**Kick-off: walking bunny robot kit**

Our hobby shops want a cheap Easter kit for children of eight and up: a small battery rabbit that they build at home and then watch hop across the table. We plan for 30,000 kits a year. Price matters more than finish.

What it must do:

- Hop forward on four legs, with no wheels and no steering. On a smooth table with a fresh cell it should make at least 50 mm/s.
- Run on one AA cell (IEC LR6, up to 14.5 mm across and 50.5 mm long, 1.5 V). It should draw no more than 0.75 W while hopping and run for at least 0.7 hours on a cell. The child changes the cell without tools.
- Show the child how it works: the moving parts of the drive should be visible.
- Look like a rabbit from the front and from behind.

Limits:

- Standing, at any point of its stride, no more than 160 mm long, 85 mm wide and 160 mm high.
- No more than 150 g with its cell.
- The child builds it with the one small screwdriver in the box. No glue, no soldering, no pressing of tight fits.

Handling it must survive:

- a hand leaning on its back with 50 N;
- a grip that squeezes a front foot sideways with 10 N;
- a finger pushing one ear backward with 10 N.

Safety and use:

- Indoors and dry, on tables and hard floors.
- EN 71 and EN 62115 apply. Metal parts must be free of lead.
- A short circuit, or a child who holds the legs still, must not make anything hot. One switch stops it.

Processes and suppliers are open.

The designer's answer:

**Getting a hop out of one cell**

The cell sets the scale. At 1.5 V and 0.75 W I have half an ampere, which suits a size 130 toy motor: about 0.5 mN·m at 6,800 rpm when loaded. One motor must work all four legs.

A rabbit hops, so left and right legs move together. Opposed cranks would give a waddle. Each side is a crank and rocker. A crank of 7.5 mm throw carries the hind leg, and a 74 mm link guides the top of that leg, 26 mm above the crank pin. The link pivots at the front, 71.4 mm from the crankshaft. The crank can turn fully, since 7.5 + 74 is less than 71.4 + 26. The link swings about 12 degrees, and a short arm on it rocks the front leg. That saves a second driven shaft.

This linkage lifts no foot clear of the floor; the shops must say whether that still counts as a hop. The rabbit travels only because the hind feet kick, so crank speed matters. The foot is 29 mm below the crank pin, so its half-stroke is about 7.5 × (26 + 29)/26 = 16 mm. At 198 rpm that is 0.016 × 20.7² = 6.9 m/s², two thirds of gravity. Three stages of 4:1 would be simple, but 64:1 gives 106 rpm and only 2 m/s², and I expect it to mark time. I take 14:30, 10:40 and 10:40, which is 34.3:1.

Torque must still suffice. With the whole 150 g limit on the crank pins, lifting takes 0.150 × 9.81 × 7.5 = 11 mN·m. At 70% efficiency the train gives 0.5 × 34.3 × 0.7 = 12 mN·m, and about 32 at stall. A worm of the same ratio would be one stage, but at 40% it gives 7 mN·m and loses. The margin is thin, and foot friction comes on top, so the stall reserve has to carry the peaks. With the resistance of cell, fuse and leads, 12 mN·m slows the crank from 248 rpm unloaded to 248 × (1 − 12/32) = 155 rpm, and the kick falls to 4.2 m/s².

**Where everything goes**

An open deck, 47 mm wide, carries everything. The motor and gears hang under it and the cell lies on top. With the cell in line underneath, drive and cell would take 83 + 70 = 153 mm of the 160 before head and tail. On top it is also easy to change.

The motor lies lengthwise and needs a crown gear to turn the corner. Set across, it would need only spur gears, but its 36 mm length makes a case nearly 40 mm wide instead of 26. Keeping the 10.5 mm beside the case for switch and leads would then widen the toy from 72 to about 85 mm, all that the memo allows.

The case is two shells in clear ABS, so the gears show. A bulkhead and ribs seat the motor, and a finger on each shell holds it in from the front with 0.3 mm of end play. The pinion is nylon, pressed on the motor's knurl at the works. The other gears are acetal, module 0.5. At stall the last mesh carries 32/10 = 3.2 N on a 6 mm face, about 3.5 MPa at the tooth root.

The crankshaft is 3 mm hexagon steel in two acetal bushes. The rabbit squats nose-up by 16 degrees, which brings the cell tray almost above the hind feet. A hand on the back can thus put nearly all its 50 N on them, 25 N a side. The leg runs 19 mm outside the bearing's middle, so the shaft sees 25 × 19.25/2.8 = 172 MPa, below the 235 MPa yield of its steel. Over the tray's edge, one side takes 50 × 41.5/63.5 = 33 N: about 225 MPa plus twist, so it relies on its bar being cold drawn, which lifts the yield to about 350 MPa.

**A child with one screwdriver**

The cranks slide onto the hexagon and E-clips keep them there. The legs turn on hollow journals moulded on cranks, links and hangers, 5.6 mm in holes of 5.8. A screw through each pivot would be cheaper, but a child would tighten it until the leg jams. Instead a split acetal pin snaps in with about 15 N (an estimate), and its cap seats on the journal's end, so the leg keeps 0.3 mm of play. All 14 screws are the same 2 × 8.

The two looms come soldered and meet in a keyed plug on the deck. The switch's two leads run under the motor's front end; one goes to the motor, the other up through a window in the deck. A resettable fuse sits directly on the minus contact, ahead of every lead.

At 30,000 kits, moulds pay for nearly all shapes, and I keep them simple. The deck, head, tray and legs need no slides; the hooks on deck and tray are formed through windows beneath them. The hangers and shells need one slide each, and the cap pins one for the ring in the cap. The contacts are stamped from 0.3 mm brass, and the shaft is cut from drawn bar.

The child screws the hangers under the deck, then fills the right shell with axles, gears, shaft and motor and closes it. Cranks and clips follow, and the gearbox goes under the deck. Next come socket, switch and head. The head must precede the tray and tail, because its screws are driven along the deck. Tray, contacts, plug and tail come next; links, legs and caps go on last. The cell then snaps in under four lips.

**Against the memo**

*Size:* met. It is 72.4 mm wide over the caps and about 140 mm high; it is 138 mm long as it squats and under 150 at any crank angle.

*Mass:* I budget 108 g with the cell, but a tally of the pieces comes nearer 125 g. Both are under 150; to be weighed.

*Speed:* to be tested. I estimate 60 to 120 mm/s on a fresh cell. On a grippy floor with a tired cell it may drop to 30. The motor must also be wired so that the crank pins go rearward over the top; the other way it may only mark time.

*Power and run time:* I expect 0.35 A on average, about 0.5 W, to be measured. Even 0.5 A for 0.7 hours takes only 0.35 Ah, a fraction of an alkaline AA, so run time is met.

*Hand on the back, 50 N:* tray, gears and shaft hold by calculation, the deck only under a centred push; the last two gears are still to be tested. The tray's low middle sees 50 × 48/4 = 600 N·mm, about 22 MPa. Ahead of its thin rear, which the gearbox backs, the deck is weakest beside the switch, with 28 mm of width left. A push square to the deck puts 50 × 25.9/69.2 = 18.7 N on the front pivots, and 18.7 N × 17 mm on a 2 mm skin gives 17 MPa. Over the tray's front post it is 36 N and 33 MPa, and the switch's opening has sharp corners there, which must be rounded. The load can also turn the crank back; if the train jams, the last mesh sees 50 × 7.5/10 = 38 N. On a 3 mm face, which is enough for the mesh before it, that would be about 83 MPa at the teeth, more than acetal bears. So the last mesh has a 6 mm face, which brings it to 83 × 3/6 = 42 MPa, where acetal yields near 60. The wider wheel takes up 3 mm of its own long hub, so the case grows no wider. These two gears are to be tested with the train jammed.

*Squeezed front foot, 10 N:* the hanger is a 10.4 × 3 mm strip where its ribs begin, and 10 × 38.6/15.6 gives 25 MPa. At the rib tips I estimate 33. ABS yields near 40, so this is a weak spot, to be tested. At the toe, 37 mm down, 33 becomes 39, so the hanger must be thicker.

*Pushed ear, 10 N:* taken as thin as its hollow, 1.2 mm, the ear sees 27 MPa, but about 46 if pushed at its tip. With its thicker rim I estimate about 20 MPa even then, so the ear holds. If the chin rib did nothing, the two neck screws would see about 100 N each on average; to be tested.

*Short and stall:* a short draws about 3 A and trips the fuse. A stall on a fresh cell draws 1.5/1.2 = 1.25 A and trips it too, since it trips at 1 A. The tripped fuse itself gets hot, but fingers can't reach it: it stands 4 mm deep in a slot 4.9 mm wide behind the minus contact. How warm that contact and the tray become is to be tested. Below about 1.2 V it may not trip. The motor then takes under 0.7 W and, I estimate, warms by 35 K; to be tested. The fuse holds just 0.5 A, so there is no margin if the toy really draws 0.75 W; then it needs one that holds more yet trips at stall.

*Standards:* to be tested. The steel is a lead-free grade; brass, solder and bought parts still need proof of that. At stall the crank pins push with 32/7.5 = 4.3 N in all, which is little for a trapped finger.

*Build, visible drive and rabbit look:* met, except that the hind legs hide most of the gears from the side and need openings, and children must still try pushing on the two small E-clips. Nothing is glued, soldered or pressed at home. But a hexagon lets a child fit one crank 60 degrees out, so the instructions must show both pins in line. A thick cell may need 14 to 20 N to snap in.

*One switch, tool-free cell:* met: it cuts the motor's feed, and side notches bare the cell.

*Cheap product:* not costed; moulds and parts must be priced.

Two tight places remain. The crown gear's overlap of teeth falls to an estimated 1.1 with all plays taken up. And the link's upper boss clears the deck's edge by 3.3 mm, of which play can use 2.7.



design.py (build123d, millimetres) builds the pieces and their assembly, and ends with product, the parts list, where each made piece names the folder of its shop programs. Its other words: bodies: what moves as one, the first standing still; joins: how the copies of a body hold; joints: a tree, each at 0 in the pose drawn; holds_by: the pair that keeps a setting, or hand, or load; stops: copies that meet at the end of a range; loops: pins that close a linkage; couples: gears, screws, belts and cables; cables: drawn only; order: each copy with the way it comes from, and how far; show: about six seconds of the product at work; yearly: how many are made in a year; spec: the ratings, loads, sizes and flows of such a product; drives: what moves each axis; balances: it walks, flies, swims or balances. Part 1 of 2:

FILE: design.py
"""Walking bunny robot kit: one motor, a clear 34:1 gearbox, two cranks and four flat legs."""
from math import acos, atan2, cos, degrees, hypot, pi, radians, sin, tan

from build123d import *

# Chassis sizes count from the front pivot: X to the rabbit's left, Y along the deck to the rear, Z square to the deck.

DRAFT = 1
RIB_DRAFT = 0.6
ROOT_R = 0.5  # where a wall meets a floor
SHUT_OFF = 3  # draft where steel shuts on steel
PLAY = 0.2  # across a leg's pivot
END_PLAY = 0.3  # along it
LEAD_IN = 0.3
PRESS = 0.04
SLIP = 0.05  # play of pegs and axles that locate, and of all that slides on the hexagon
SEAT_PLAY = 0.1  # round the motor, the pins' shanks and the switch's lever
CATCH_PLAY = 0.15  # behind a barb

# Screws: one size for the whole kit, 2 x 8 self-tapping, with two diameters of full thread in each boss
SCREW_D, SCREW_L, SCREW_HEAD_D, SCREW_HEAD_H = 2, 8, 3.8, 1.66
PILOT_D, CLEAR_D = 1.6, 2.3
SCREW_BOSS_D = 4.6
LUG_T = 2  # what a screw clamps
PILOT_L = SCREW_L - LUG_T + 1

# Linkage: the crank carries the hind leg, the link guides its top and rocks the front leg
THROW = 7.5
CRANK_ANGLE = 213.3  # from the rear, over the top; both cranks in phase
HIND_PINS = 26
FRONT_PINS = 13.5
LINK_L = 74
LINK_ARM_ANGLE = 58  # between the link's bar and the arm that drives the front leg
PLATE_T = 2.4
PLATE_EDGE_R = 0.6
LINK_W, LINK_EYE_D = 9.6, 11
LINK_ARM_W = 8
SEAT_X = 30.4  # the outer face of link and crank, on which the journals stand
JOURNAL_D, JOURNAL_L = 5.6, PLATE_T + END_PLAY  # moulded on link, crank and hanger, they bear the legs
LEG_X, CAP_X = SEAT_X + END_PLAY / 2, SEAT_X + JOURNAL_L

# Cap pins: each snaps into a hollow journal, and only keeps the leg on it
CAP_D, CAP_H, CAP_EDGE_R = 9.6, 3.1, 0.6
CAP_BUTTON_D, CAP_RING_W, CAP_RING_DEPTH = 5, 0.7, 0.3
SHANK_D, SHANK_L, SLIT_W = 3.4, 4.8, 1.1
BARB, BARB_L, BARB_BACK_ANGLE, BARB_NOSE_ANGLE = 0.4, 1.5, 20, 30
SOCKET_D, SOCKET_L = SHANK_D + SEAT_PLAY, SHANK_L - CATCH_PLAY  # at the ledge that the barbs catch
BARB_ROOM_D = SHANK_D + 2 * BARB + PLAY
SOCKET_BOSS_D, SHOULDER_BOSS_L = 7, 6.2
HAUNCH_BOSS_L = SHANK_L + BARB_L - JOURNAL_L  # ends 3.3 from the deck's edge; all plays together let it lean in by 2.7

# Legs: outlines from the lower pivot, first size to the rear, second up
HEEL_R = 5
FRONT_HEEL, FRONT_HEEL_ARC = (-0.3, -29.6), (-81, 57)
FRONT_BACK = [(7.3, -24), (9.5, -16), (10.9, -7), (11.2, 2), (9.8, 10.5), (5.8, 15.9), (-0.5, 18), (-7, 15.7), (-10.6, 10.5),
              (-11.2, 5), (-10, -1), (-7.6, -6.5), (-6, -13), (-5.5, -19), (-6, -24), (-6.4, -27.4)]
FRONT_TOE, FRONT_TOE_R = [(-16.2, -28.9), (-16.7, -37.2)], 3.4
HIND_HEEL, HIND_HEEL_ARC = (3, -24), (-87, 115)
HIND_HOCK = (1.6, -13)
HIND_HAUNCH = [(6.4, -8), (12.3, 0), (16.9, 10), (18.5, 19), (15.3, 27), (8.2, 31.3), (0, 32.4), (-5.8, 30.8), (-11, 26.8),
               (-16.8, 19), (-20.7, 9), (-22, -2), (-20.2, -11), (-15.8, -18), (-9.8, -22.9)]
HIND_TOE, HIND_TOE_R = [(-27, -24.5), (-26.8, -31.8)], 3
HIND_PAD = [(-22.6, -31.7), (-21.4, -30.4)]
LEG_CORNER_R = 1
DIMPLE_AT, DIMPLE_D, DIMPLE_DEPTH = (-5, 17.5), 2.4, 0.3

# Head: one half of its outline, from the middle of the face
HEAD_Y, HEAD_Z, HEAD_T, HEAD_EDGE_R = -23.8, 43, 2.9, 0.6
CHEEK = [(0, -26), (10, -24.2), (17.3, -19.8), (22.6, -12.8), (25.3, -3), (24.3, 7), (20.6, 16), (16, 22.3)]
EAR_OUTER = [(20.5, 27.4), (23.8, 32), (26.2, 41), (28, 51), (28.8, 57.4)]
EAR_INNER = [(26.6, 60.4), (23, 58.7), (15.3, 52.2), (8.4, 43.6), (3.9, 35), (2.3, 26.9)]
EAR_HOLLOW = [(26.2, 57.2), (25.3, 49), (22.3, 38.5), (17.8, 29), (12.8, 25.6), (8, 27.6), (5.8, 33), (9.4, 42), (17.6, 51.6)]
EAR_HOLLOW_MID, EAR_HOLLOW_DEPTH = (15, 38), 1.7
EYE_AT, EYE_SIZE, EYE_SINK, EYE_RISE = (9.8, 8.7), (4.3, 6.6), 0.6, 0.5
PUPIL_AT, PUPIL_D, PUPIL_RING = (9.1, 7), 2.2, 0.7
NOSE = [(0, 2.4), (3.2, 2.3), (4.3, 0.6), (2.6, -2), (0, -3.2)]
NOSE_Z, NOSE_RISE = -6.8, 1.4
SMILE_END, SMILE_LOW, SMILE_DEPTH, SMILE_W = (10.3, -12.6), -16.8, 0.7, 0.9
LIP = [(6.5, -14.7), (3, -15.3), (1, -14.7), (SMILE_W / 2, -13)]
NECK_X, NECK_Z, NECK_L, NECK_D = 7.5, 43, 6, 5  # two bosses behind the face, high enough for a straight driver to pass over the deck's bosses
BACK_RECESS_D, BACK_RECESS = 46, 1  # cores out the face from behind
CHIN_RIB = (18, 1.4, 3)  # hooks under the deck

# Deck
DECK_Z, DECK_T, DECK_W = 34, 2.5, 47
DECK_TOP = DECK_Z + DECK_T
DECK_FRONT, DECK_REAR, DECK_CORNER_R = HEAD_Y + PLAY, 99, 14
MOUNT_X, MOUNT_D, MOUNT_H, MOUNT_BORE = 18, 6.6, 5.8, 3.6
CASE_SCREW_Y, CASE_PEG_Y = 58, 47
HANGER_SCREWS = [(MOUNT_X, -6.5), (10, 5.2)]  # across the flange, corner to corner, with pegs in its other corners
PEG_D, PEG_PLAY = 2.4, 0.15
RIGHT_WINDOW, LEFT_WINDOW, WINDOW_W, WINDOW_L = (-12.5, 13), (16.5, 14.4), 6, 8.4  # the left one passes the socket and its leads
DECK_HOLE_D = 3
DECK_SKIN, DECK_RIM, DECK_RIB_T, DECK_RIB_X = 2, 1.6, 1, 7  # ribbed underside
REAR_SKIN, REAR_SKIN_Y = 1.2, 36  # where the gearbox backs the deck
NECK_LUG, NECK_GUSSET = (22.6, 10), (1.2, 9)

# Tail
TAIL_Y = 90
TAIL = [(-4.5, 1.5), (-3.8, 6.5), (0, 10.5), (6.6, 11.8), (12.8, 10.6), (15.3, 7.6), (15.4, 3.7)]
TAIL_ROOT = (4.3, 1.4)
TAIL_TAB, TAIL_ARM_W, TAIL_SLIT_W = (7, 7), 1.6, 1.2
TAIL_COLLAR_WALL = 1.4

# Hangers
HANGER_X, HANGER_T, HANGER_W = 20, 3, 10.4
SPACER_D, SLEEVE_D = 8.6, 6.4
FLANGE_W, FLANGE_L = 18.6, 13.4
KNEE_T, KNEE_PITCH = 1.5, 3.4  # two ribs carry a squeeze of the front feet into the flange
KNEE = [(9, 0), (13, 2.6), (26, 4.8), (31, FLANGE_L - 0.4)]  # height over the pivot and depth
HANGER_MARK_Z, HANGER_MARK_D, HANGER_MARK_DEPTH = 21, 3.2, 0.25

# Tray for one AA cell (IEC LR6, 14.5 x 50.5 at most)
TRAY_Y, TRAY_Z = 43.3, 45
TRAY_L, TRAY_W, TRAY_H, TRAY_WALL, TRAY_FLOOR = 70, 19.4, 18.5, 1.4, 1.3
NOTCH_R, NOTCH_DEPTH = 12.5, 12
POST_Y, POST_D = 24, 8
NOTCH_CORNER_R = 1
CRADLE_Y, CRADLE_T, CRADLE_H = 11.5, 1.2, 5
CELL_D, CELL_L, CELL_NUB_D, CELL_NUB_H, CELL_Z = 14.3, 50.3, 5.1, 1.2, 11.6
CELL_FRONT = -29.9
CELL_REAR = CELL_FRONT + CELL_L
CELL_LIP_Y, CELL_LIP_W, CELL_LIP_GAP = 16, 4, 13.1  # four lips snap past the middle of any LR6, 13.5 to 14.5 across
CELL_LIP_Z = (12.4, 15, 18.2)  # root, crest and the top of the lead-in
TRAY_RIB_T = 1.3
GRIP_X, GRIP_Z = 3.3, 2.8  # a notch in each cradle grips a lead
PLUG_WAY_X, PLUG_WAY = 5.3, (4.2, 15)  # the plug passes through the floor here

# Contacts, spring and fuse
CONTACT_T, CONTACT_R, CONTACT_CORNER_R = 0.3, 0.6, 1
PLUS_W, PLUS_FACE = 9, -CELL_FRONT - POST_Y  # from its screw to the cell's nub
RAMP_Z, RAMP_L, RAMP_ANGLE = 11.4, 6.4, 30  # pushes the cell back onto its spring as it goes down
TAG_L, TAG_W, TAG_EYE_D, TAG_SHOULDER = 7.5, 3.4, 1.5, 3
SPRING_D, SPRING_WIRE, SPRING_COILS, SPRING_FREE, SPRING_L = 5.2, 0.55, 6, 11, 8  # presses with 4.5 N, well inside the cell's flat end
MINUS_Y = CELL_REAR + SPRING_L + CONTACT_T  # its back
MINUS_W, MINUS_H = 15.2, 16
MINUS_BARB_X, MINUS_BARB_Z, MINUS_BARB_L = MINUS_W / 2 + SLIP + BARB, 14, 2.5  # its barbs snap under two catches on the tray's walls
MINUS_STOP = (2, 7)  # length and height of the post before it
MINUS_NOTCH = (3.2, 3)  # passes the fuse's sleeved leg
TONGUE_W, TONGUE_L = 3.8, 2.6  # stands in the spring's end coils, which are soldered to it and to the plate
FUSE_TAB_W, FUSE_TAB_L, FUSE_TAB_Z = 3, 3.2, 3.3
FUSE_D, FUSE_T, FUSE_PITCH, FUSE_LEAD, FUSE_LEAD_L = 6.9, 3, 5.1, 0.5, 6.5
FUSE_TAB_X = -(FUSE_PITCH + FUSE_LEAD + CONTACT_T) / 2
FUSE_Y = (MINUS_Y + TRAY_L / 2 - TRAY_WALL) / 2
FUSE_Z = TRAY_FLOOR + FUSE_TAB_Z - FUSE_TAB_W / 2 + FUSE_LEAD_L
FUSE_BEND_Z, FUSE_BEND_R, FUSE_TAIL_L = 2.6, 0.8, 4  # its other leg is bent forward
FUSE_POCKET_W = 8.4  # behind the plate

# Connector between the tray and the switch and motor: 2 poles, 2 mm pitch, on its side in a clip on the deck
JACK_X, JACK_Y = 17, 27
JACK, PLUG, PLUG_DEPTH, PLUG_KEY, POLE_PITCH = (4.6, 10, 7.4), (2.8, 8.5, 5.6), 5, (0.4, 1.2), 2
JACK_Z = DECK_TOP + JACK[2] / 2
PLUG_Y = JACK_Y + (JACK[1] + PLUG[1]) / 2 - PLUG_DEPTH
JACK_HOOK_W, JACK_HOOK_T, JACK_STOP = 6, 1.3, (3, 1.2, 0.8)

# Slide switch, ears 19 apart
SWITCH_X, SWITCH_Y = -20.5, 22
SWITCH_BODY, SWITCH_EARS, SWITCH_EAR_L, SWITCH_EAR_T = (7, 14.4, 7), 19, 23.4, 0.5
SWITCH_TAGS, SWITCH_TAG = (3.4, 4.5), (0.4, 1.8, 3.2)
LEVER_W, LEVER_H, LEVER_SUNK, LEVER_TRAVEL = 3.5, 5.3, 2, 3.4
SWITCH_BOSS_D, SWITCH_BOSS_H = 4, 5.1
SWITCH_STAKE_AT, SWITCH_STAKE_D, SWITCH_STAKE_DEPTH = (4.3, -3.8), 1.6, 0.25
SWITCH_TAG_X, SWITCH_TAG_Z = SWITCH_X - SWITCH_TAGS[0] / 2, DECK_TOP - SWITCH_BODY[2] - SWITCH_TAG[2]
TAG_SLEEVE_D, TAG_SLEEVE_L, SHRUNK = 2.4, 4, 0.01

# Motor, size 130, flats upright
AXIS_Z, MOTOR_Y = 17.5, 32
MOTOR_D, MOTOR_FLATS, CAN_L, END_CAP_L = 20.1, 15.1, 20, 5  # the end cap is flush with the can
MOTOR_BOSS_D, MOTOR_BOSS_H, MOTOR_SHAFT_D, MOTOR_SHAFT_L = 6.1, 1.6, 2, 9
REAR_BOSS_D, REAR_BOSS_FLAT, REAR_BOSS_H = 10, 4.2, 2
TERMINAL_X, TERMINAL_Z, TERMINAL = 4, -23, (2, 3.6, 0.3)
TERMINAL_TIP = MOTOR_FLATS / 2 + TERMINAL[1]
CAPACITOR_D, CAPACITOR_T, CAPACITOR_LEAD = 4, 2, 0.5
CRIMP_W, CRIMP_DEPTH, CRIMP_L, CRIMP_T = 3, 0.8, 2.2, 0.5  # the can's two tabs lie in notches of the end cap

# Gears: 14:30, 10:40, 10:40
MODULE, PRESSURE_ANGLE, SHIFT, MOTOR_SHIFT, THINNING = 0.5, 20, 0.4, 0.2, 0.04
MOTOR_TEETH, CROWN_TEETH, PINION_TEETH, WHEEL_TEETH = 14, 30, 10, 40
MOTOR_ADDENDUM, PINION_ADDENDUM, WHEEL_ADDENDUM = 1, 0.9, 1.1  # in modules
CROWN_RATIO, SPUR_RATIO = CROWN_TEETH / MOTOR_TEETH, WHEEL_TEETH / PINION_TEETH
CENTRES = MODULE * (PINION_TEETH + WHEEL_TEETH) / 2
CROWN_Y = 44.2
MIDDLE_Y = CROWN_Y + CENTRES
CRANK_Y = MIDDLE_Y + CENTRES
MOTOR_PINION_AT, MOTOR_PINION_L, MOTOR_PINION_BORE = 2.6, 4, 1.97
MOTOR_PINION_HUB_D, MOTOR_PINION_END = 4.4, 0.8
CROWN_RING, CROWN_TIP, CROWN_ROOT, CROWN_DISC, CROWN_BACKLASH = (7.3, 8.2), 3.1, 4.25, 1.3, 0.12
PINION_L, WHEEL_W, WHEEL_WEB, WHEEL_RIM_R, WHEEL_HUB_R = 4.4, 3, 1.3, 8, 4.4
LAST_PINION_L, LAST_WHEEL_W = 7.4, 6  # the last mesh bears a hand on the back even if the train jams
MIDDLE_X, OUTPUT_X, HUB_END_X = -9.2, -5.4, 4
HUB_D, OUTPUT_HUB_D, OUTPUT_HUB_L = 4.1, 6, 15.7
AXLE_D, AXLE_L, AXLE_BORE, AXLE_SEAT = 2, 24, 2.1, 2.5

# Gearbox
CASE_X, CASE_FRONT, CASE_REAR, CASE_BOTTOM, CASE_WALL, CASE_CORNER_R = 13, 10.5, 82, 3.5, 1.1, 3
CASE_RIB_T, CASE_RIB_H = 1.2, 1.4
BULKHEAD_T, MOTOR_RIB_Z, MOTOR_RIB_L = 1.2, 4.5, 3
KEEPER_W, KEEPER_T, KEEPER_REACH, KEEPER_GAP = 2.6, 2.4, 3, 0.6  # a finger on each shell reaches over the motor and keeps it in by its end cap
KEEPER_GUSSET = (7, 2)  # its length at the side wall and at the rim
AXLE_BOSS_D, AXLE_BOSS_H = 5.2, 0.6
INNER_BOSS_D = 4.6
BEARING_D, BEARING_X = 9, (10.5, 14.5)
EAR_X, EAR_REAR = 21.4, 62
EAR_RIB_Y, EAR_RIB_L, EAR_RIB_H = 55, 8, 2.4
SIDE_RIB_Z, SIDE_RIB_H = 26.2, 0.6
THRUST_RIB = (3.4, 7)  # from the crankshaft's axis, above and below it
LUG_OUT, LUG_D = 2.8, 5.2
CASE_SCREWS = [(24, CASE_BOTTOM - LUG_OUT), (CASE_REAR + LUG_OUT, 25)]
CASE_PEGS = [(42, CASE_BOTTOM - LUG_OUT), (CASE_REAR + LUG_OUT, 11)]

# Crankshaft
HEX_AF, HEX_L, HEX_CHAMFER, CRANK_GRIP = 3, 58, 0.4, 7
BUSH_D, BUSH_L, BUSH_FLANGE_D, BUSH_FLANGE_T = 6, 4, 8.4, 1
BUSH_X = BEARING_X[1] + PLAY
CRANK_HUB_X, CRANK_HUB_D, CRANK_WEB_X, CRANK_WEB_T = BUSH_X + BUSH_FLANGE_T, 6.4, 24.2, 3
CRANK_WEB_W, CRANK_BOSS_D = 7.3, 8.6
CLIP_X = CRANK_WEB_X + CRANK_WEB_T
GROOVE_D, GROOVE_W, CLIP_D, CLIP_T, CLIP_MOUTH = 1.9, 0.55, 4.5, 0.5, 1.56  # E-clip DIN 6799 1.9

LEAD_D, CELL_LEAD_D = 1.6, 1.3  # 24 AWG stranded, and 26 AWG from the tray

SIDES = (-1, 1)  # right, left
UP = (Align.CENTER, Align.CENTER, Align.MIN)
DOWN = (Align.CENTER, Align.CENTER, Align.MAX)


def polar(radius, angle, centre=(0, 0)):
    return centre[0] + radius * cos(radians(angle)), centre[1] + radius * sin(radians(angle))


def turned(point, angle, centre=(0, 0)):
    return polar(hypot(*point), degrees(atan2(point[1], point[0])) + angle, centre)


def bearing(start, end):
    return degrees(atan2(end[1] - start[1], end[0] - start[0]))


CRANK_PIN = polar(THROW, CRANK_ANGLE, (CRANK_Y, AXIS_Z))
PIN_REACH = hypot(*CRANK_PIN)
LINK_ANGLE = bearing((0, 0), CRANK_PIN) + degrees(acos((LINK_L**2 + PIN_REACH**2 - HIND_PINS**2) / (2 * LINK_L * PIN_REACH)))
HAUNCH_PIN = polar(LINK_L, LINK_ANGLE)
SHOULDER_PIN = polar(FRONT_PINS, LINK_ANGLE + LINK_ARM_ANGLE)
HIND_ANGLE = bearing(CRANK_PIN, HAUNCH_PIN) - 90
FRONT_ANGLE = LINK_ANGLE + LINK_ARM_ANGLE - 90
PITCH = bearing(turned(FRONT_HEEL, FRONT_ANGLE), turned(HIND_HEEL, HIND_ANGLE, CRANK_PIN))
PIVOT_HEIGHT = HEEL_R - turned(FRONT_HEEL, FRONT_ANGLE - PITCH)[1]
MIDDLE_ANGLE = -SPUR_RATIO * (CRANK_ANGLE - 180)
CROWN_ANGLE = -SPUR_RATIO * MIDDLE_ANGLE
ROTOR_ANGLE = -CROWN_RATIO * CROWN_ANGLE


def boss(diameter, start, end, draft=DRAFT):
    """A round boss or core pin on the Z axis, of that diameter at start, that tapers toward end."""
    tip = diameter / 2 - abs(end - start) * tan(radians(draft))
    return Solid.make_cone(diameter / 2, tip, abs(end - start), Plane((0, 0, start), z_dir=(0, 0, end - start)))


def bore(diameter, mouth, end, lead_in=LEAD_IN, draft=0):
    """A hole on the Z axis with a chamfered mouth."""
    place = Plane((0, 0, mouth), z_dir=(0, 0, end - mouth))
    hole = boss(diameter, mouth, end, draft) if draft else Solid.make_cylinder(diameter / 2, abs(end - mouth), place)
    return hole + Solid.make_cone(diameter / 2 + lead_in, diameter / 2 - lead_in, 2 * lead_in, place)


def pilot(mouth, end):
    """The hole in which a screw cuts its thread."""
    return bore(PILOT_D + SLIP, mouth, end, PLAY, RIB_DRAFT)


def journal(diameter, start, end):
    """A stub on the Z axis for a leg or link to turn on, with a lead-in on its end."""
    stub = boss(diameter, start, end, RIB_DRAFT)
    return stub.chamfer(LEAD_IN, None, stub.edges().group_by(Axis.Z)[-1])


def socket(mouth, length):
    """The seat of a cap pin's shank, downward from that height, and behind it the room in which its barbs open."""
    ledge = mouth - SOCKET_L
    return [bore(SOCKET_D + SEAT_PLAY, mouth, ledge, PLAY, RIB_DRAFT), boss(BARB_ROOM_D, ledge, mouth - length, -RIB_DRAFT)]


def hex_bore(across, mouth, end):
    """A hexagon socket on the Z axis with a chamfered mouth."""
    way = 1 if end > mouth else -1
    with BuildPart(mode=Mode.PRIVATE) as hole:
        for z, size in ((mouth, across + 2 * LEAD_IN), (mouth + way * LEAD_IN, across), (end, across)):
            with BuildSketch(Plane.XY.offset(z)):
                RegularPolygon(size / 2, 6, major_radius=False)
        loft(ruled=True)
    return hole.part


def hook(face, crest, back, heights, width):
    """A hook that rises from z = 0 with its crest toward -X, and the window beneath it through which the mould forms its catch."""
    root, catch, top = heights
    lean = tan(radians(RIB_DRAFT))
    under = [(face, 0), (face - root * lean, root), (crest, catch)]
    mouth = crest - catch * tan(radians(SHUT_OFF)) - 2 * LEAD_IN
    outlines = ([*under, (crest, catch + LEAD_IN), (face + PLAY, top), (back - top * lean, top), (back, 0)], [*under, (mouth, catch), (mouth, 0)])
    parts = []
    for outline in outlines:
        with BuildPart(mode=Mode.PRIVATE) as part:
            with BuildSketch():
                with Locations((mouth, 0)):
                    Rectangle(2 * (back - mouth), width, align=(Align.MIN, Align.CENTER))
            extrude(amount=top, taper=SHUT_OFF)
            with BuildSketch(Plane.XZ):
                Polygon(*outline, align=None)
            extrude(amount=width, both=True, mode=Mode.INTERSECT)
        parts.append(part.part)
    return parts


def tray_hooks():
    """The tray's four lips for the cell and two catches for the minus contact, and their windows."""
    face, back, catch = TRAY_W / 2 - TRAY_WALL - SLIP, TRAY_W / 2 - TRAY_WALL / 2, TRAY_FLOOR + MINUS_BARB_Z + CATCH_PLAY
    lip = hook(face, CELL_LIP_GAP / 2, back, CELL_LIP_Z, CELL_LIP_W)
    latch = hook(face, MINUS_BARB_X - BARB, back, (catch - SLIP, catch, catch + MINUS_BARB_L), CELL_LIP_W)
    places = [(-CELL_LIP_Y, lip), (CELL_LIP_Y, lip), (MINUS_Y - CONTACT_T / 2, latch)]
    return [[Location((0, y, 0), 90 - 90 * side) * parts[k] for side in SIDES for y, parts in places] for k in (0, 1)]


def jack_hooks():
    """The deck's two hooks for the socket, and their windows."""
    face, catch = JACK[0] / 2 + PLAY, DECK_T + JACK[2] + CATCH_PLAY
    arm = hook(face, JACK[0] / 2 - BARB, face + JACK_HOOK_T, (catch - SLIP, catch, catch + BARB_L), JACK_HOOK_W)
    return [[Location((JACK_X, JACK_Y, 0), 90 - 90 * side) * part for side in SIDES] for part in arm]


def corners_near(sketch, points):
    return [sketch.vertices().sort_by_distance((*point, 0))[0] for point in points]


def round_faces(plate, radius):
    """The edges round both faces of a flat plate."""
    faces = plate.faces().filter_by(Plane.XY).sort_by(Axis.Z)
    fillet([*faces[0].outer_wire().edges(), *faces[-1].outer_wire().edges()], radius)


def make_front_leg():
    """The same moulding on both sides."""
    with BuildPart() as leg:
        with BuildSketch() as outline:
            with BuildLine():
                heel = CenterArc(FRONT_HEEL, HEEL_R, *FRONT_HEEL_ARC)
                Spline(heel @ 1, *FRONT_BACK, tangents=(heel % 1, (0, -1)))
                Polyline(FRONT_BACK[-1], *FRONT_TOE)
                TangentArc(heel @ 0, FRONT_TOE[-1], tangent=-(heel % 0))
            make_face()
            fillet(corners_near(outline, FRONT_TOE), FRONT_TOE_R)
            fillet(corners_near(outline, [FRONT_BACK[-1]]), LEG_CORNER_R)
        extrude(amount=PLATE_T)
        round_faces(leg, PLATE_EDGE_R)
        with Locations((0, 0), (0, FRONT_PINS)):
            add([bore(JOURNAL_D + PLAY, mouth, PLATE_T / 2) for mouth in (0, PLATE_T)], mode=Mode.SUBTRACT)
    return leg.part


def make_hind_leg():
    """The same moulding on both sides."""
    with BuildPart() as leg:
        with BuildSketch() as outline:
            with BuildLine():
                heel = CenterArc(HIND_HEEL, HEEL_R, *HIND_HEEL_ARC)
                TangentArc(heel @ 1, HIND_HOCK, tangent=heel % 1)
                Spline(HIND_HOCK, *HIND_HAUNCH)
                Polyline(HIND_HAUNCH[-1], *HIND_TOE, *HIND_PAD)
                TangentArc(heel @ 0, HIND_PAD[-1], tangent=-(heel % 0))
            make_face()
            fillet(corners_near(outline, HIND_TOE), HIND_TOE_R)
            fillet(corners_near(outline, [HIND_HOCK, HIND_HAUNCH[-1], *HIND_PAD]), LEG_CORNER_R)
        extrude(amount=PLATE_T)
        round_faces(leg, PLATE_EDGE_R)
        with Locations((0, 0), (0, HIND_PINS)):
            add([bore(JOURNAL_D + PLAY, mouth, PLATE_T / 2) for mouth in (0, PLATE_T)], mode=Mode.SUBTRACT)
        with Locations(DIMPLE_AT):
            add([boss(DIMPLE_D, 0, DIMPLE_DEPTH, 65), boss(DIMPLE_D, PLATE_T, PLATE_T - DIMPLE_DEPTH, 65)], mode=Mode.SUBTRACT)
    return leg.part


def make_left_link():
    """Rocks on the hanger's sleeve; its outer face lies on z = 0."""
    shoulder = polar(FRONT_PINS, LINK_ARM_ANGLE)
    with BuildPart() as link:
        with BuildSketch() as outline:
            SlotCenterPoint((LINK_L / 2, 0), (LINK_L, 0), LINK_W)
            with Locations((LINK_L, 0)):
                Circle(LINK_EYE_D / 2)
            SlotCenterPoint(polar(FRONT_PINS / 2, LINK_ARM_ANGLE), shoulder, LINK_ARM_W)
            fillet(corners_near(outline, [polar(LINK_W, LINK_ARM_ANGLE / 2)]), LEG_CORNER_R)
        extrude(amount=-PLATE_T)
        add(bore(SLEEVE_D + PLAY, -PLATE_T, 0), mode=Mode.SUBTRACT)
        for place, length in (((LINK_L, 0), HAUNCH_BOSS_L), (shoulder, SHOULDER_BOSS_L)):
            with Locations(place):
                add([boss(SOCKET_BOSS_D, -PLATE_T, -length), journal(JOURNAL_D, 0, JOURNAL_L)])
                add(socket(JOURNAL_L, JOURNAL_L + length), mode=Mode.SUBTRACT)
    return link.part


def make_right_link():
    with BuildPart() as link:
        add(mirror(make_left_link(), Plane.XY, mode=Mode.PRIVATE))
    return link.part


def make_cap_pin():
    """A split pin that snaps into a journal with about 15 N; its cap seats on the journal's end, at z = 0, and leaves the leg free. About 80 N on its tip frees it."""
    radius, tip = SHANK_D / 2, -SHANK_L - BARB_L
    crest = -SHANK_L - BARB * tan(radians(BARB_BACK_ANGLE))
    nose = radius - (crest - PLAY - tip) * tan(radians(BARB_NOSE_ANGLE))
    with BuildPart(mode=Mode.PRIVATE) as barb:  # as round as the shank, so that it passes the socket when squeezed
        with BuildSketch(Plane.XZ):
            Polygon((0, -SHANK_L), (radius - BARB, -SHANK_L), (radius, crest), (radius, crest - PLAY), (nose, tip), (0, tip), align=None)
        revolve(axis=Axis.Z)
    with BuildPart() as pin:
        add(boss(CAP_D, 0, CAP_H))
        fillet(pin.edges().group_by(Axis.Z)[-1], CAP_EDGE_R)
        add(boss(CAP_BUTTON_D + 2 * CAP_RING_W, CAP_H, CAP_H - CAP_RING_DEPTH, 30), mode=Mode.SUBTRACT)
        add(boss(CAP_BUTTON_D + CAP_RING_W / 2, CAP_H - CAP_RING_DEPTH, CAP_H + CAP_RING_DEPTH / 2, 30))
        Cylinder(radius, -crest, align=DOWN)
        with GridLocations(2 * BARB, 0, 2, 1):
            add(barb.part)
        with BuildSketch(Plane.XZ):
            with Locations((0, tip)):
                SlotOverall(-2 * tip, SLIT_W, rotation=90)
        extrude(amount=SHANK_D, both=True, mode=Mode.SUBTRACT)
    return pin.part


def make_hanger():
    """Carries the front pivot; its inner face lies on z = 0, its flange under the deck."""
    spacer_end = SEAT_X - PLATE_T - PLAY - HANGER_X
    seat = SEAT_X - HANGER_X
    with BuildPart() as hanger:
        with BuildSketch():
            Circle(HANGER_W / 2)
            Rectangle(HANGER_W, DECK_Z, align=(Align.CENTER, Align.MIN))
        extrude(amount=HANGER_T, taper=RIB_DRAFT)
        add(boss(SPACER_D, HANGER_T, spacer_end))
        add([journal(SLEEVE_D, spacer_end, seat), journal(JOURNAL_D, seat, seat + JOURNAL_L)])
        add(socket(seat + JOURNAL_L, seat + JOURNAL_L), mode=Mode.SUBTRACT)  # for the barbs
        with Locations((0, HANGER_MARK_Z, HANGER_T)):
            Cylinder(HANGER_MARK_D / 2, HANGER_MARK_DEPTH, align=DOWN, mode=Mode.SUBTRACT)
        with BuildPart(mode=Mode.ADD):  # knees
            with BuildSketch():
                with Locations((0, DECK_Z)), GridLocations(KNEE_PITCH, 0, 2, 1):
                    Rectangle(KNEE_T, 2 * DECK_Z)
            extrude(amount=-FLANGE_L, taper=RIB_DRAFT)
            with BuildSketch(Plane.YZ):
                Polygon(*[(y, -depth) for y, depth in KNEE], (DECK_Z, -FLANGE_L + PLAY), (DECK_Z, 0), align=None)
            extrude(amount=HANGER_W, both=True, mode=Mode.INTERSECT)
        with BuildPart(mode=Mode.ADD):  # flange
            with BuildSketch(Plane.XY.offset(HANGER_T - PLAY)):
                with Locations((0, DECK_Z)):
                    Rectangle(FLANGE_W, 2 * LUG_T + 2 * SEAT_PLAY)
            extrude(amount=-FLANGE_L - HANGER_T + PLAY, taper=RIB_DRAFT)
            split(bisect_by=Plane.XZ.offset(-DECK_Z), keep=Keep.TOP)
        with Locations(*[Location((end * y, DECK_Z, x - HANGER_X), (90, 0, 0)) for x, y in HANGER_SCREWS for end in SIDES]):
            Cylinder((PEG_D + PEG_PLAY) / 2, LUG_T + PLAY, align=UP, mode=Mode.SUBTRACT)
    return hanger.part


def make_deck():
    """Its underside lies on z = 0, with the origin over the front pivot."""
    outer, inner = HANGER_SCREWS
    mounts = [(side * x, y) for side in SIDES for x, y in (outer, (MOUNT_X, CASE_SCREW_Y))]
    hooks, hook_windows = jack_hooks()
    with BuildPart() as deck:
        with BuildSketch():
            with Locations((0, (DECK_FRONT + DECK_REAR) / 2)):
                RectangleRounded(DECK_W, DECK_REAR - DECK_FRONT, DECK_CORNER_R)
        extrude(amount=DECK_T, taper=DRAFT)
        fillet(deck.edges().group_by(Axis.Z)[-1], PLATE_EDGE_R)
        with BuildSketch() as pockets:  # between rim, ribs and pads
            with Locations((0, (DECK_FRONT + DECK_REAR) / 2)):
                RectangleRounded(DECK_W - 2 * DECK_RIM, DECK_REAR - DECK_FRONT - 2 * DECK_RIM, DECK_CORNER_R - DECK_RIM)
                with GridLocations(2 * DECK_RIB_X, 0, 2, 1):
                    Rectangle(DECK_RIB_T, DECK_REAR - DECK_FRONT, mode=Mode.SUBTRACT)
            Rectangle(DECK_W, FLANGE_W, mode=Mode.SUBTRACT)  # a solid band ties the hangers together
            with Locations(*[(side * DECK_W / 2, y) for side in SIDES for y in (CASE_SCREW_Y, CASE_PEG_Y)]):
                SlotCenterToCenter(DECK_W - 2 * MOUNT_X, SCREW_BOSS_D, mode=Mode.SUBTRACT)
            with Locations((SWITCH_X, SWITCH_Y)):
                Rectangle(SWITCH_BODY[0] + 2 * DECK_RIM, SWITCH_EAR_L + 2 * DECK_RIM, mode=Mode.SUBTRACT)
            with Locations((JACK_X, JACK_Y)):
                Rectangle(JACK[1], JACK[1], mode=Mode.SUBTRACT)
        extrude(amount=DECK_T - DECK_SKIN, mode=Mode.SUBTRACT)
        with BuildSketch():
            add(pockets.sketch)
            split(bisect_by=Plane.XZ.offset(-REAR_SKIN_Y), keep=Keep.BOTTOM)
        extrude(amount=DECK_T - REAR_SKIN, mode=Mode.SUBTRACT)
        with BuildSketch():
            with Locations(RIGHT_WINDOW, LEFT_WINDOW):
                RectangleRounded(WINDOW_W, WINDOW_L, 1.5)
            with Locations((SWITCH_X - 1, SWITCH_Y)):
                Rectangle(SWITCH_BODY[0] + 2 + 2 * PLAY, SWITCH_BODY[1] + 2 * PLAY)
            with Locations((0, TRAY_Y)):
                Circle(DECK_HOLE_D / 2)
            with Locations((MOUNT_X, CASE_PEG_Y), (-MOUNT_X, CASE_PEG_Y)):
                Circle((PEG_D + PEG_PLAY) / 2)
        extrude(amount=DECK_T, mode=Mode.SUBTRACT)
        with Locations(*mounts):  # hangers and gearbox are screwed up into these
            add(boss(MOUNT_D, DECK_T, DECK_T + MOUNT_H))
            add([boss(MOUNT_BORE, DECK_T + MOUNT_H, PILOT_L), pilot(0, PILOT_L)], mode=Mode.SUBTRACT)
        with Locations(*[(side * inner[0], inner[1]) for side in SIDES]):
            add(boss(SCREW_BOSS_D, DECK_T, PILOT_L))
            add(pilot(0, PILOT_L), mode=Mode.SUBTRACT)
        with Locations(*[(side * x, -y) for side in SIDES for x, y in HANGER_SCREWS]):  # pegs that locate the hangers
            add(boss(PEG_D, 0, -LUG_T))
        add(hooks)  # clip for the socket
        add(hook_windows, mode=Mode.SUBTRACT)
        with Locations((JACK_X, JACK_Y, DECK_T)), GridLocations(0, JACK[1] + JACK_STOP[1] + PLAY, 1, 2):
            Box(*JACK_STOP, align=UP)
        with Locations((0, TRAY_Y - POST_Y), (0, TRAY_Y + POST_Y)):  # spigots in the tray's posts
            add(boss(SCREW_BOSS_D + PLAY, DECK_T, TRAY_Z - DECK_Z, RIB_DRAFT))
            add([pilot(TRAY_Z - DECK_Z, TRAY_Z - DECK_Z - SCREW_L), boss(PEG_D, DECK_T - DECK_SKIN, TRAY_Z - DECK_Z - SCREW_L)], mode=Mode.SUBTRACT)
        with Locations((SWITCH_X, SWITCH_Y - SWITCH_EARS / 2), (SWITCH_X, SWITCH_Y + SWITCH_EARS / 2)):
            add(boss(SWITCH_BOSS_D, 0, -SWITCH_BOSS_H))
            add(pilot(DECK_T, -SWITCH_BOSS_H), mode=Mode.SUBTRACT)
        with BuildSketch(Plane.XY.offset(DECK_T)):  # lug for the head
            with Locations((0, HEAD_Y + NECK_L + LUG_T / 2)):
                Rectangle(NECK_LUG[0], LUG_T)
        extrude(amount=NECK_LUG[1], taper=RIB_DRAFT)
        with BuildSketch(Plane.XZ.offset(-(HEAD_Y + NECK_L - 1))):
            with Locations((NECK_X, NECK_Z - DECK_Z), (-NECK_X, NECK_Z - DECK_Z)):
                Circle(CLEAR_D / 2)
                Polygon((-CLEAR_D / 2, 0), (CLEAR_D / 2, 0), (CLEAR_D / 2 + PLAY, NECK_LUG[1]), (-CLEAR_D / 2 - PLAY, NECK_LUG[1]), align=None)
        extrude(amount=-LUG_T - 2, mode=Mode.SUBTRACT)
        with BuildPart(mode=Mode.ADD):  # gussets behind the lug
            toe = HEAD_Y + NECK_L + LUG_T + NECK_GUSSET[1]
            with BuildSketch(Plane.XY.offset(DECK_T)):
                with Locations((0, toe - (NECK_GUSSET[1] + LUG_T / 2) / 2)), GridLocations(NECK_LUG[0] / 2 - NECK_GUSSET[0] / 2 - PLAY, 0, 3, 1):
                    Rectangle(NECK_GUSSET[0], NECK_GUSSET[1] + LUG_T / 2)
            extrude(amount=NECK_GUSSET[1], taper=RIB_DRAFT)
            split(bisect_by=Plane((0, toe, DECK_T), z_dir=(0, 1, 1)), keep=Keep.BOTTOM)
        with BuildSketch(Plane.XY.offset(DECK_T - REAR_SKIN)):  # collar for the tail
            with Locations((0, TAIL_Y)):
                RectangleRounded(PLATE_T + 2 * TAIL_COLLAR_WALL, TAIL_TAB[0] + 2 * TAIL_COLLAR_WALL, 1)
        extrude(amount=REAR_SKIN - TAIL_TAB[1], taper=DRAFT)
        with BuildSketch(Plane.XY.offset(DECK_T)):
            with Locations((0, TAIL_Y)):
                Rectangle(PLATE_T + PLAY + SLIP, TAIL_TAB[0] + PLAY + SLIP)
        extrude(amount=-TAIL_TAB[1], taper=RIB_DRAFT, mode=Mode.SUBTRACT)
    return deck.part


def make_tail():
    """Stands on the deck at y = 0; an arm at the rear of its tab snaps under the deck's collar."""
    half, deep = TAIL_TAB[0] / 2, TAIL_TAB[1]
    catch, arm = -deep - CATCH_PLAY, half - TAIL_ARM_W
    tip = catch - BARB_L
    barb = [(half, catch), (half + BARB, catch), (half + BARB, catch - PLAY), (half - PLAY, tip)]
    with BuildPart() as tail:
        with BuildSketch() as outline:
            with BuildLine():
                Spline(*TAIL)
                Polyline(TAIL[-1], TAIL_ROOT, (TAIL_ROOT[0], 0), (half, 0), *barb,
                         (LEAD_IN - half, tip), (-half, tip + BARB_L / 2), (-half, 0), (TAIL[0][0], 0), TAIL[0])
            make_face()
            fillet(corners_near(outline, [TAIL[-1]]), LEG_CORNER_R)
            with Locations((arm - TAIL_SLIT_W / 2, -deep)):
                SlotOverall(2 * deep, TAIL_SLIT_W, rotation=90, mode=Mode.SUBTRACT)
        extrude(amount=PLATE_T / 2, both=True)
    return tail.part


def leaf(points, centre, size, z):
    """A closed smooth outline, shrunk about centre, at that height."""
    spots = [Vector(centre[0] + (x - centre[0]) * size, centre[1] + (y - centre[1]) * size, z) for x, y in points]
    return Wire([Edge.make_spline(spots, periodic=True)])


def make_head():
    """Its back lies on z = 0."""
    with BuildPart() as head:
        with BuildSketch() as outline:
            with BuildLine():
                Spline(*CHEEK, tangents=((1, 0), (-0.68, 0.73)))
                Spline(CHEEK[-1], *EAR_OUTER, *EAR_INNER)
                Line(EAR_INNER[-1], (0, EAR_INNER[-1][1]))
                mirror(about=Plane.YZ)
            make_face()
            fillet(corners_near(outline, [(side * x, y) for side in SIDES for x, y in (CHEEK[-1], EAR_INNER[-1])]), HEAD_EDGE_R)
        extrude(amount=HEAD_T)
        fillet(head.edges().group_by(Axis.Z)[-1], HEAD_EDGE_R)
        for side in SIDES:
            hollow = [(side * x, y) for x, y in EAR_HOLLOW]
            middle = (side * EAR_HOLLOW_MID[0], EAR_HOLLOW_MID[1])
            add(Solid.make_loft([leaf(hollow, middle, size, HEAD_T - depth * EAR_HOLLOW_DEPTH) for size, depth in ((1.02, -0.1), (0.76, 0.62), (0.25, 1))]), mode=Mode.SUBTRACT)
            eye = (side * EYE_AT[0], EYE_AT[1])
            with BuildSketch(Plane.XY.offset(HEAD_T)):
                with Locations(eye):
                    Ellipse(*EYE_SIZE)
            extrude(amount=-EYE_SINK, mode=Mode.SUBTRACT)
            for size, rise in ((0.92, 0), (0.7, 0.62), (0.2, 1)):
                with BuildSketch(Plane.XY.offset(HEAD_T - EYE_SINK + rise * (EYE_SINK + EYE_RISE))):
                    with Locations(eye):
                        Ellipse(EYE_SIZE[0] * size, EYE_SIZE[1] * size)
            loft()
            with Locations((side * PUPIL_AT[0], PUPIL_AT[1])):
                add(boss(PUPIL_D + 3 * PUPIL_RING, HEAD_T + 2 * EYE_RISE, HEAD_T, 25), mode=Mode.SUBTRACT)
                add(boss(PUPIL_D, HEAD_T, HEAD_T + EYE_RISE, 25))
        with BuildSketch(Plane.XY.offset(HEAD_T)):  # mouth
            with BuildLine():
                ThreePointArc((-SMILE_END[0], SMILE_END[1] - SMILE_W / 2), (0, SMILE_LOW), (SMILE_END[0], SMILE_END[1] - SMILE_W / 2))
                for side in SIDES:
                    corner = (side * (SMILE_END[0] - SMILE_W / 2), SMILE_END[1] + SMILE_W / 4)
                    Line((side * SMILE_END[0], SMILE_END[1] - SMILE_W / 2), corner)
                    Spline(corner, *[(side * x, y) for x, y in LIP])
                    Polyline((side * LIP[-1][0], LIP[-1][1]), (side * LIP[-1][0], NOSE_Z + NOSE[-1][1] - PLAY), (0, NOSE_Z + NOSE[-1][1] - PLAY))
            make_face()
        extrude(amount=-SMILE_DEPTH, mode=Mode.SUBTRACT)
        nose = [(x, y + NOSE_Z) for x, y in NOSE + [(-x, y) for x, y in NOSE[-2:0:-1]]]
        add(Solid.make_loft([leaf(nose, (0, NOSE_Z), size, HEAD_T + rise * NOSE_RISE) for size, rise in ((1.02, -0.1), (0.8, 0.6), (0.3, 1))]))
        add(boss(BACK_RECESS_D, 0, BACK_RECESS, 60), mode=Mode.SUBTRACT)
        with Locations((NECK_X, NECK_Z - HEAD_Z), (-NECK_X, NECK_Z - HEAD_Z)):
            add(boss(NECK_D, BACK_RECESS, -NECK_L))
            add(pilot(-NECK_L, PILOT_L - NECK_L), mode=Mode.SUBTRACT)
        with BuildSketch(Plane.XY.offset(BACK_RECESS)):
            with Locations((0, DECK_Z - HEAD_Z - CHIN_RIB[1] / 2)):
                Rectangle(*CHIN_RIB[:2])
        extrude(amount=-CHIN_RIB[2] - BACK_RECESS, taper=RIB_DRAFT)
    return head.part


def make_tray():
    """Its underside lies on z = 0."""
    post_l = TRAY_Z - DECK_TOP - PLAY
    inside = TRAY_L / 2 - TRAY_WALL
    hooks, hook_windows = tray_hooks()
    with BuildPart() as tray:
        with BuildSketch():
            RectangleRounded(TRAY_W, TRAY_L, 0.8)
        extrude(amount=TRAY_H, taper=RIB_DRAFT)
        with BuildSketch(Plane.XY.offset(TRAY_FLOOR)):
            Rectangle(TRAY_W - 2 * TRAY_WALL, TRAY_L - 2 * TRAY_WALL)
        extrude(amount=TRAY_H, taper=-RIB_DRAFT, mode=Mode.SUBTRACT)
        fillet(tray.edges().group_by(Axis.Z)[1], ROOT_R)
        with BuildSketch(Plane.YZ):
            with Locations((0, TRAY_H - NOTCH_DEPTH + NOTCH_R)):
                Circle(NOTCH_R)
        extrude(amount=TRAY_W, both=True, mode=Mode.SUBTRACT)
        fillet(tray.edges().filter_by(Axis.X).group_by(Axis.Z)[-1].filter_by_position(Axis.Y, -NOTCH_R, NOTCH_R), NOTCH_CORNER_R)
        with BuildPart(mode=Mode.ADD):  # cradles
            with BuildSketch(Plane.XY.offset(TRAY_FLOOR)):
                with Locations((0, CRADLE_Y), (0, -CRADLE_Y)):
                    Rectangle(TRAY_W - TRAY_WALL, CRADLE_T)
            extrude(amount=CRADLE_H, taper=RIB_DRAFT)
            with Locations((0, 0, CELL_Z + PLAY / 2)):
                Cylinder(CELL_D / 2 + PLAY / 2, TRAY_L, rotation=(90, 0, 0), mode=Mode.SUBTRACT)
            with BuildSketch(Plane.XY.offset(GRIP_Z)):
                with Locations((GRIP_X, 0)):
                    Rectangle(CELL_LEAD_D, TRAY_L)
            extrude(amount=CRADLE_H, taper=-DRAFT, mode=Mode.SUBTRACT)
        add(hooks)
        add(hook_windows, mode=Mode.SUBTRACT)
        with BuildPart(mode=Mode.ADD):  # ribs behind the plus contact
            back, knee = CELL_FRONT - CONTACT_T - SLIP, TRAY_FLOOR + RAMP_Z - CONTACT_T
            with BuildSketch(Plane.XY.offset(TRAY_FLOOR)):
                with Locations((0, back)), GridLocations(PLUS_W / 2, 0, 2, 1):
                    Rectangle(TRAY_RIB_T, back + inside + TRAY_WALL / 2, align=(Align.CENTER, Align.MAX))
            extrude(amount=TRAY_H - TRAY_FLOOR - 1, taper=RIB_DRAFT)
            split(bisect_by=Plane((0, back, knee), z_dir=(0, *polar(1, RAMP_ANGLE))), keep=Keep.BOTTOM)
        with BuildSketch(Plane.XY.offset(TRAY_FLOOR)):  # the minus contact bears on these ribs, and shuts the fuse's pocket between them
            with Locations((0, MINUS_Y)), GridLocations(FUSE_POCKET_W + TRAY_RIB_T, 0, 2, 1):
                Rectangle(TRAY_RIB_T, inside - MINUS_Y + TRAY_WALL / 2, align=(Align.CENTER, Align.MIN))
        extrude(amount=MINUS_H, taper=RIB_DRAFT)
        with BuildSketch(Plane.XY.offset(TRAY_FLOOR)):
            with Locations((0, MINUS_Y - CONTACT_T - SEAT_PLAY)):
                Rectangle(TRAY_RIB_T, MINUS_STOP[0], align=(Align.CENTER, Align.MAX))
        extrude(amount=MINUS_STOP[1], taper=RIB_DRAFT)
        with BuildSketch():
            with Locations((PLUG_WAY_X, 0)):
                RectangleRounded(*PLUG_WAY, 1)
        extrude(amount=TRAY_FLOOR + ROOT_R, mode=Mode.SUBTRACT)
        with Locations((0, POST_Y), (0, -POST_Y)):
            add(boss(POST_D, 0, -post_l))
            add(boss(SCREW_BOSS_D + PLAY + PEG_PLAY, -post_l, 0, RIB_DRAFT), mode=Mode.SUBTRACT)
            Cylinder(CLEAR_D / 2, TRAY_FLOOR, align=UP, mode=Mode.SUBTRACT)
    return tray.part


def make_plus_contact():
    """Foot and solder tag on z = 0 under the tray's front screw; its upright meets the cell's nub, and leans back above it as a ramp."""
    back = PLUS_FACE + CONTACT_T
    knee, knee_back = (PLUS_FACE, RAMP_Z), (back, RAMP_Z - CONTACT_T * tan(radians(RAMP_ANGLE / 2)))
    tip = polar(RAMP_L, 90 - RAMP_ANGLE, knee)
    with BuildPart() as contact:
        with BuildSketch(Plane.YZ) as section:
            Polygon((-TAG_L, 0), (back, 0), knee_back, polar(CONTACT_T, -RAMP_ANGLE, tip), tip, knee, (PLUS_FACE, CONTACT_T), (-TAG_L, CONTACT_T), align=None)
            fillet(corners_near(section, [(PLUS_FACE, CONTACT_T), knee_back]), CONTACT_R)
            fillet(corners_near(section, [(back, 0), knee]), CONTACT_R + CONTACT_T)
        extrude(amount=PLUS_W / 2, both=True)
        with Locations((0, -TAG_SHOULDER)), GridLocations(TAG_W + PLUS_W, 0, 2, 1):
            Box(PLUS_W, TAG_L, 1, align=(Align.CENTER, Align.MAX, Align.CENTER), mode=Mode.SUBTRACT)
        corners = contact.edges().filter_by(lambda edge: abs(edge.length - CONTACT_T) < 0.001).group_by(Axis.Y)
        fillet(corners[0] + corners[-1], CONTACT_CORNER_R)
        Cylinder(CLEAR_D / 2, 1, mode=Mode.SUBTRACT)
        with Locations((0, TAG_EYE_D - TAG_L)):
            Cylinder(TAG_EYE_D / 2, 1, mode=Mode.SUBTRACT)
    return contact.part


def minus_outline():
    """The minus contact's corners, from its lower edge; a third size is a corner's radius."""
    half, left, right = MINUS_W / 2, (FUSE_PITCH - MINUS_NOTCH[0]) / 2, (FUSE_PITCH + MINUS_NOTCH[0]) / 2
    edge = [(half, 0, CONTACT_CORNER_R), (half, MINUS_BARB_Z - MINUS_BARB_L), (MINUS_BARB_X, MINUS_BARB_Z - 2 * LEAD_IN), (MINUS_BARB_X, MINUS_BARB_Z),
            (half, MINUS_BARB_Z), (half, MINUS_H, CONTACT_CORNER_R)]
    notch = [(left, 0), (left, MINUS_NOTCH[1], ROOT_R), (right, MINUS_NOTCH[1], ROOT_R), (right, 0)]
    return [*edge, *[(-x, *rest) for x, *rest in edge[::-1]], *notch]


def make_minus_contact():
    """A barbed plate with its back on z = 0; one tongue is lanced forward for the spring, one backward for the fuse's leg."""
    with BuildPart() as contact:
        with BuildSketch() as outline:
            Polygon(*[corner[:2] for corner in minus_outline()], align=None)
            for radius in (CONTACT_CORNER_R, ROOT_R):
                fillet(corners_near(outline, [(x, y) for x, y, *rounded in minus_outline() if rounded == [radius]]), radius)
        extrude(amount=CONTACT_T)
        with Locations((0, CELL_Z - TRAY_FLOOR)):
            Box(TONGUE_L, TONGUE_W, CONTACT_T, align=(Align.MIN, Align.CENTER, Align.MIN), mode=Mode.SUBTRACT)
            Box(CONTACT_T, TONGUE_W, TONGUE_L + CONTACT_T / 2, align=UP)
        with Locations((FUSE_TAB_X, FUSE_TAB_Z, CONTACT_T)):
            Box(FUSE_TAB_L, FUSE_TAB_W, CONTACT_T, align=(Align.MAX, Align.CENTER, Align.MAX), mode=Mode.SUBTRACT)
            Box(CONTACT_T, FUSE_TAB_W, FUSE_TAB_L + CONTACT_T / 2, align=DOWN)
    return contact.part


def make_cell_spring():
    with BuildPart() as spring:
        Cylinder(SPRING_D / 2, SPRING_L, align=UP)
        Hole(SPRING_D / 2 - SPRING_WIRE)
    return spring.part


def tooth_width(teeth, shift, radius):
    """Half the angle that an involute tooth takes at that radius, in radians."""
    pitch_r = MODULE * teeth / 2
    base_r = pitch_r * cos(radians(PRESSURE_ANGLE))
    thick = MODULE * (pi / 2 + 2 * shift * tan(radians(PRESSURE_ANGLE))) - THINNING
    roll = acos(min(base_r / radius, 1))
    return thick / (2 * pitch_r) + tan(radians(PRESSURE_ANGLE)) - radians(PRESSURE_ANGLE) - tan(roll) + roll

def gear_outline(teeth, shift, addendum, first):
    """Involute teeth; first is the angle of the first tooth, in pitches."""
    pitch_r = MODULE * teeth / 2
    root, tip = pitch_r + MODULE * (shift - 1.25), pitch_r + MODULE * (shift + addendum)
    start = max(root, pitch_r * cos(radians(PRESSURE_ANGLE)))
    edges = []
    for k in range(teeth):
        def spot(radius, side, tooth=k):
            return polar(radius, (tooth + first) * 360 / teeth + side * degrees(tooth_width(teeth, shift, radius)))

        for side in SIDES:
            edges.append(Edge.make_three_point_arc(*[spot(radius, side) for radius in (start, (start + tip) / 2, tip)]))
            if start > root:
                edges.append(Edge.make_line(spot(root, side), spot(start, side)))
        edges += [Edge.make_line(spot(tip, -1), spot(tip, 1)), Edge.make_line(spot(root, 1), spot(root, -1, k + 1))]
    return Face(Wire(edges))


def crown_tooth(radius):
    """The section of a crown tooth at that radius: the rack that meshes there with the motor's pinion. The disc's face lies on z = 0."""
    roll_r = radius / CROWN_RATIO
    flank = tan(acos(MODULE * MOTOR_TEETH / 2 * cos(radians(PRESSURE_ANGLE)) / roll_r))
    thick = 2 * pi * radius / CROWN_TEETH - 2 * roll_r * tooth_width(MOTOR_TEETH, MOTOR_SHIFT, roll_r) - CROWN_BACKLASH
    foot, top = (thick / 2 + (depth - roll_r) * flank for depth in (CROWN_ROOT, CROWN_TIP))
    high = CROWN_ROOT - CROWN_TIP
    return Wire.make_polygon([(radius, -foot, 0), (radius, foot, 0), (radius, top, high), (radius, -top, high)])


def make_motor_pinion():
    """Its bore is blind: it is pressed on until the shaft's end bottoms."""
    depth = MOTOR_SHAFT_L - MOTOR_PINION_AT
    with BuildPart() as pinion:
        extrude(gear_outline(MOTOR_TEETH, MOTOR_SHIFT, MOTOR_ADDENDUM, 0), MOTOR_PINION_L, dir=(0, 0, 1))
        add(boss(MOTOR_PINION_HUB_D, MOTOR_PINION_L, depth + MOTOR_PINION_END))
        add(bore(MOTOR_PINION_BORE, 0, depth), mode=Mode.SUBTRACT)
    return pinion.part


def make_crown_gear():
    with BuildPart() as gear:
        Cylinder(CROWN_RING[1] + PLAY, CROWN_DISC, align=DOWN)
        with PolarLocations(0, CROWN_TEETH):
            add(Solid.make_loft([crown_tooth(radius) for radius in CROWN_RING], ruled=True))
        extrude(gear_outline(PINION_TEETH, SHIFT, PINION_ADDENDUM, 0.5), CROWN_DISC + PINION_L, dir=(0, 0, -1))
        add(boss(HUB_D, 0, CROWN_ROOT + HUB_END_X, RIB_DRAFT))
        Hole(AXLE_BORE / 2)
    return gear.part


def wheel(width=WHEEL_W):
    """A 40-tooth wheel on z = 0, with its web in the middle."""
    sink = (width - WHEEL_WEB) / 2
    with BuildPart(mode=Mode.PRIVATE) as gear:
        extrude(gear_outline(WHEEL_TEETH, -SHIFT, WHEEL_ADDENDUM, 0), width, dir=(0, 0, 1))
        with BuildSketch(Plane.XY, Plane.XY.offset(width - sink)):
            Circle(WHEEL_RIM_R)
            Circle(WHEEL_HUB_R, mode=Mode.SUBTRACT)
        extrude(amount=sink, mode=Mode.SUBTRACT)
    return gear.part


def make_middle_gear():
    with BuildPart() as gear:
        add(wheel())
        extrude(gear_outline(PINION_TEETH, SHIFT, PINION_ADDENDUM, 0.5), WHEEL_W + LAST_PINION_L, dir=(0, 0, 1))
        Hole(AXLE_BORE / 2)
    return gear.part


def make_output_gear():
    """Slides on the hexagon, and is kept in mesh between the right shell's thrust ribs and the left bearing."""
    with BuildPart() as gear:
        add(wheel(LAST_WHEEL_W))
        add(boss(OUTPUT_HUB_D, LAST_WHEEL_W, OUTPUT_HUB_L))
        add(hex_bore(HEX_AF + SLIP, 0, OUTPUT_HUB_L), mode=Mode.SUBTRACT)
    return gear.part


def make_crankshaft():
    with BuildPart() as shaft:
        with BuildSketch():
            RegularPolygon(HEX_AF / 2, 6, major_radius=False)
        extrude(amount=HEX_L / 2, both=True)
        with BuildSketch(Plane.XZ):  # chamfers, and grooves for the clips
            end, corner = HEX_L / 2, HEX_AF / 2 / cos(radians(30))
            Polygon((corner - HEX_CHAMFER, end), (corner + HEX_CHAMFER, end - 2 * HEX_CHAMFER), (corner + HEX_CHAMFER, end), align=None)
            with Locations((GROOVE_D / 2, CLIP_X)):
                Rectangle(corner, GROOVE_W, align=Align.MIN)
            mirror(about=Plane.XZ)
        revolve(axis=Axis.Z, mode=Mode.SUBTRACT)
    return shaft.part


def make_bush():
    """Turns with the hexagon shaft; its flange stands on z = 0, outside the gearbox."""
    with BuildPart() as bush:
        Cylinder(BUSH_D / 2, BUSH_L, align=DOWN)
        chamfer(bush.edges().group_by(Axis.Z)[0], LEAD_IN)
        Cylinder(BUSH_FLANGE_D / 2, BUSH_FLANGE_T, align=UP)
        add(hex_bore(HEX_AF + SLIP, -BUSH_L, BUSH_FLANGE_T), mode=Mode.SUBTRACT)
    return bush.part


def make_crank():
    """The inner face of its web lies on z = 0; it slides on until its hub meets the bush, and a clip keeps it there."""
    hub_end, seat = CRANK_HUB_X - CRANK_WEB_X, SEAT_X - CRANK_WEB_X
    with BuildPart() as crank:
        with BuildSketch():
            SlotCenterPoint((THROW / 2, 0), (THROW, 0), CRANK_WEB_W)
            with Locations((THROW, 0)):
                Circle((CRANK_BOSS_D + LEAD_IN) / 2)
        extrude(amount=CRANK_WEB_T, taper=DRAFT)
        add(boss(CRANK_HUB_D, 0, hub_end))
        add(boss(HEX_AF + 1.2, hub_end, CRANK_WEB_T - CRANK_GRIP), mode=Mode.SUBTRACT)
        add(hex_bore(HEX_AF + SLIP, CRANK_WEB_T - CRANK_GRIP, CRANK_WEB_T), mode=Mode.SUBTRACT)
        with Locations((THROW, 0)):
            add([boss(CRANK_BOSS_D, CRANK_WEB_T, seat), journal(JOURNAL_D, seat, seat + JOURNAL_L)])
            add(socket(seat + JOURNAL_L, seat + JOURNAL_L), mode=Mode.SUBTRACT)
    return crank.part


def make_clip():
    with BuildPart() as clip:
        with BuildSketch():
            Circle(CLIP_D / 2)
            Circle(GROOVE_D / 2, mode=Mode.SUBTRACT)
            Rectangle(CLIP_D, CLIP_MOUTH, align=(Align.MIN, Align.CENTER), mode=Mode.SUBTRACT)
        extrude(amount=CLIP_T)
    return clip.part


def motor_outline(less=0):
    with BuildSketch(mode=Mode.PRIVATE) as outline:
        Circle((MOTOR_D - less) / 2)
        Rectangle(MOTOR_D, MOTOR_FLATS - less, mode=Mode.INTERSECT)
    return outline.sketch
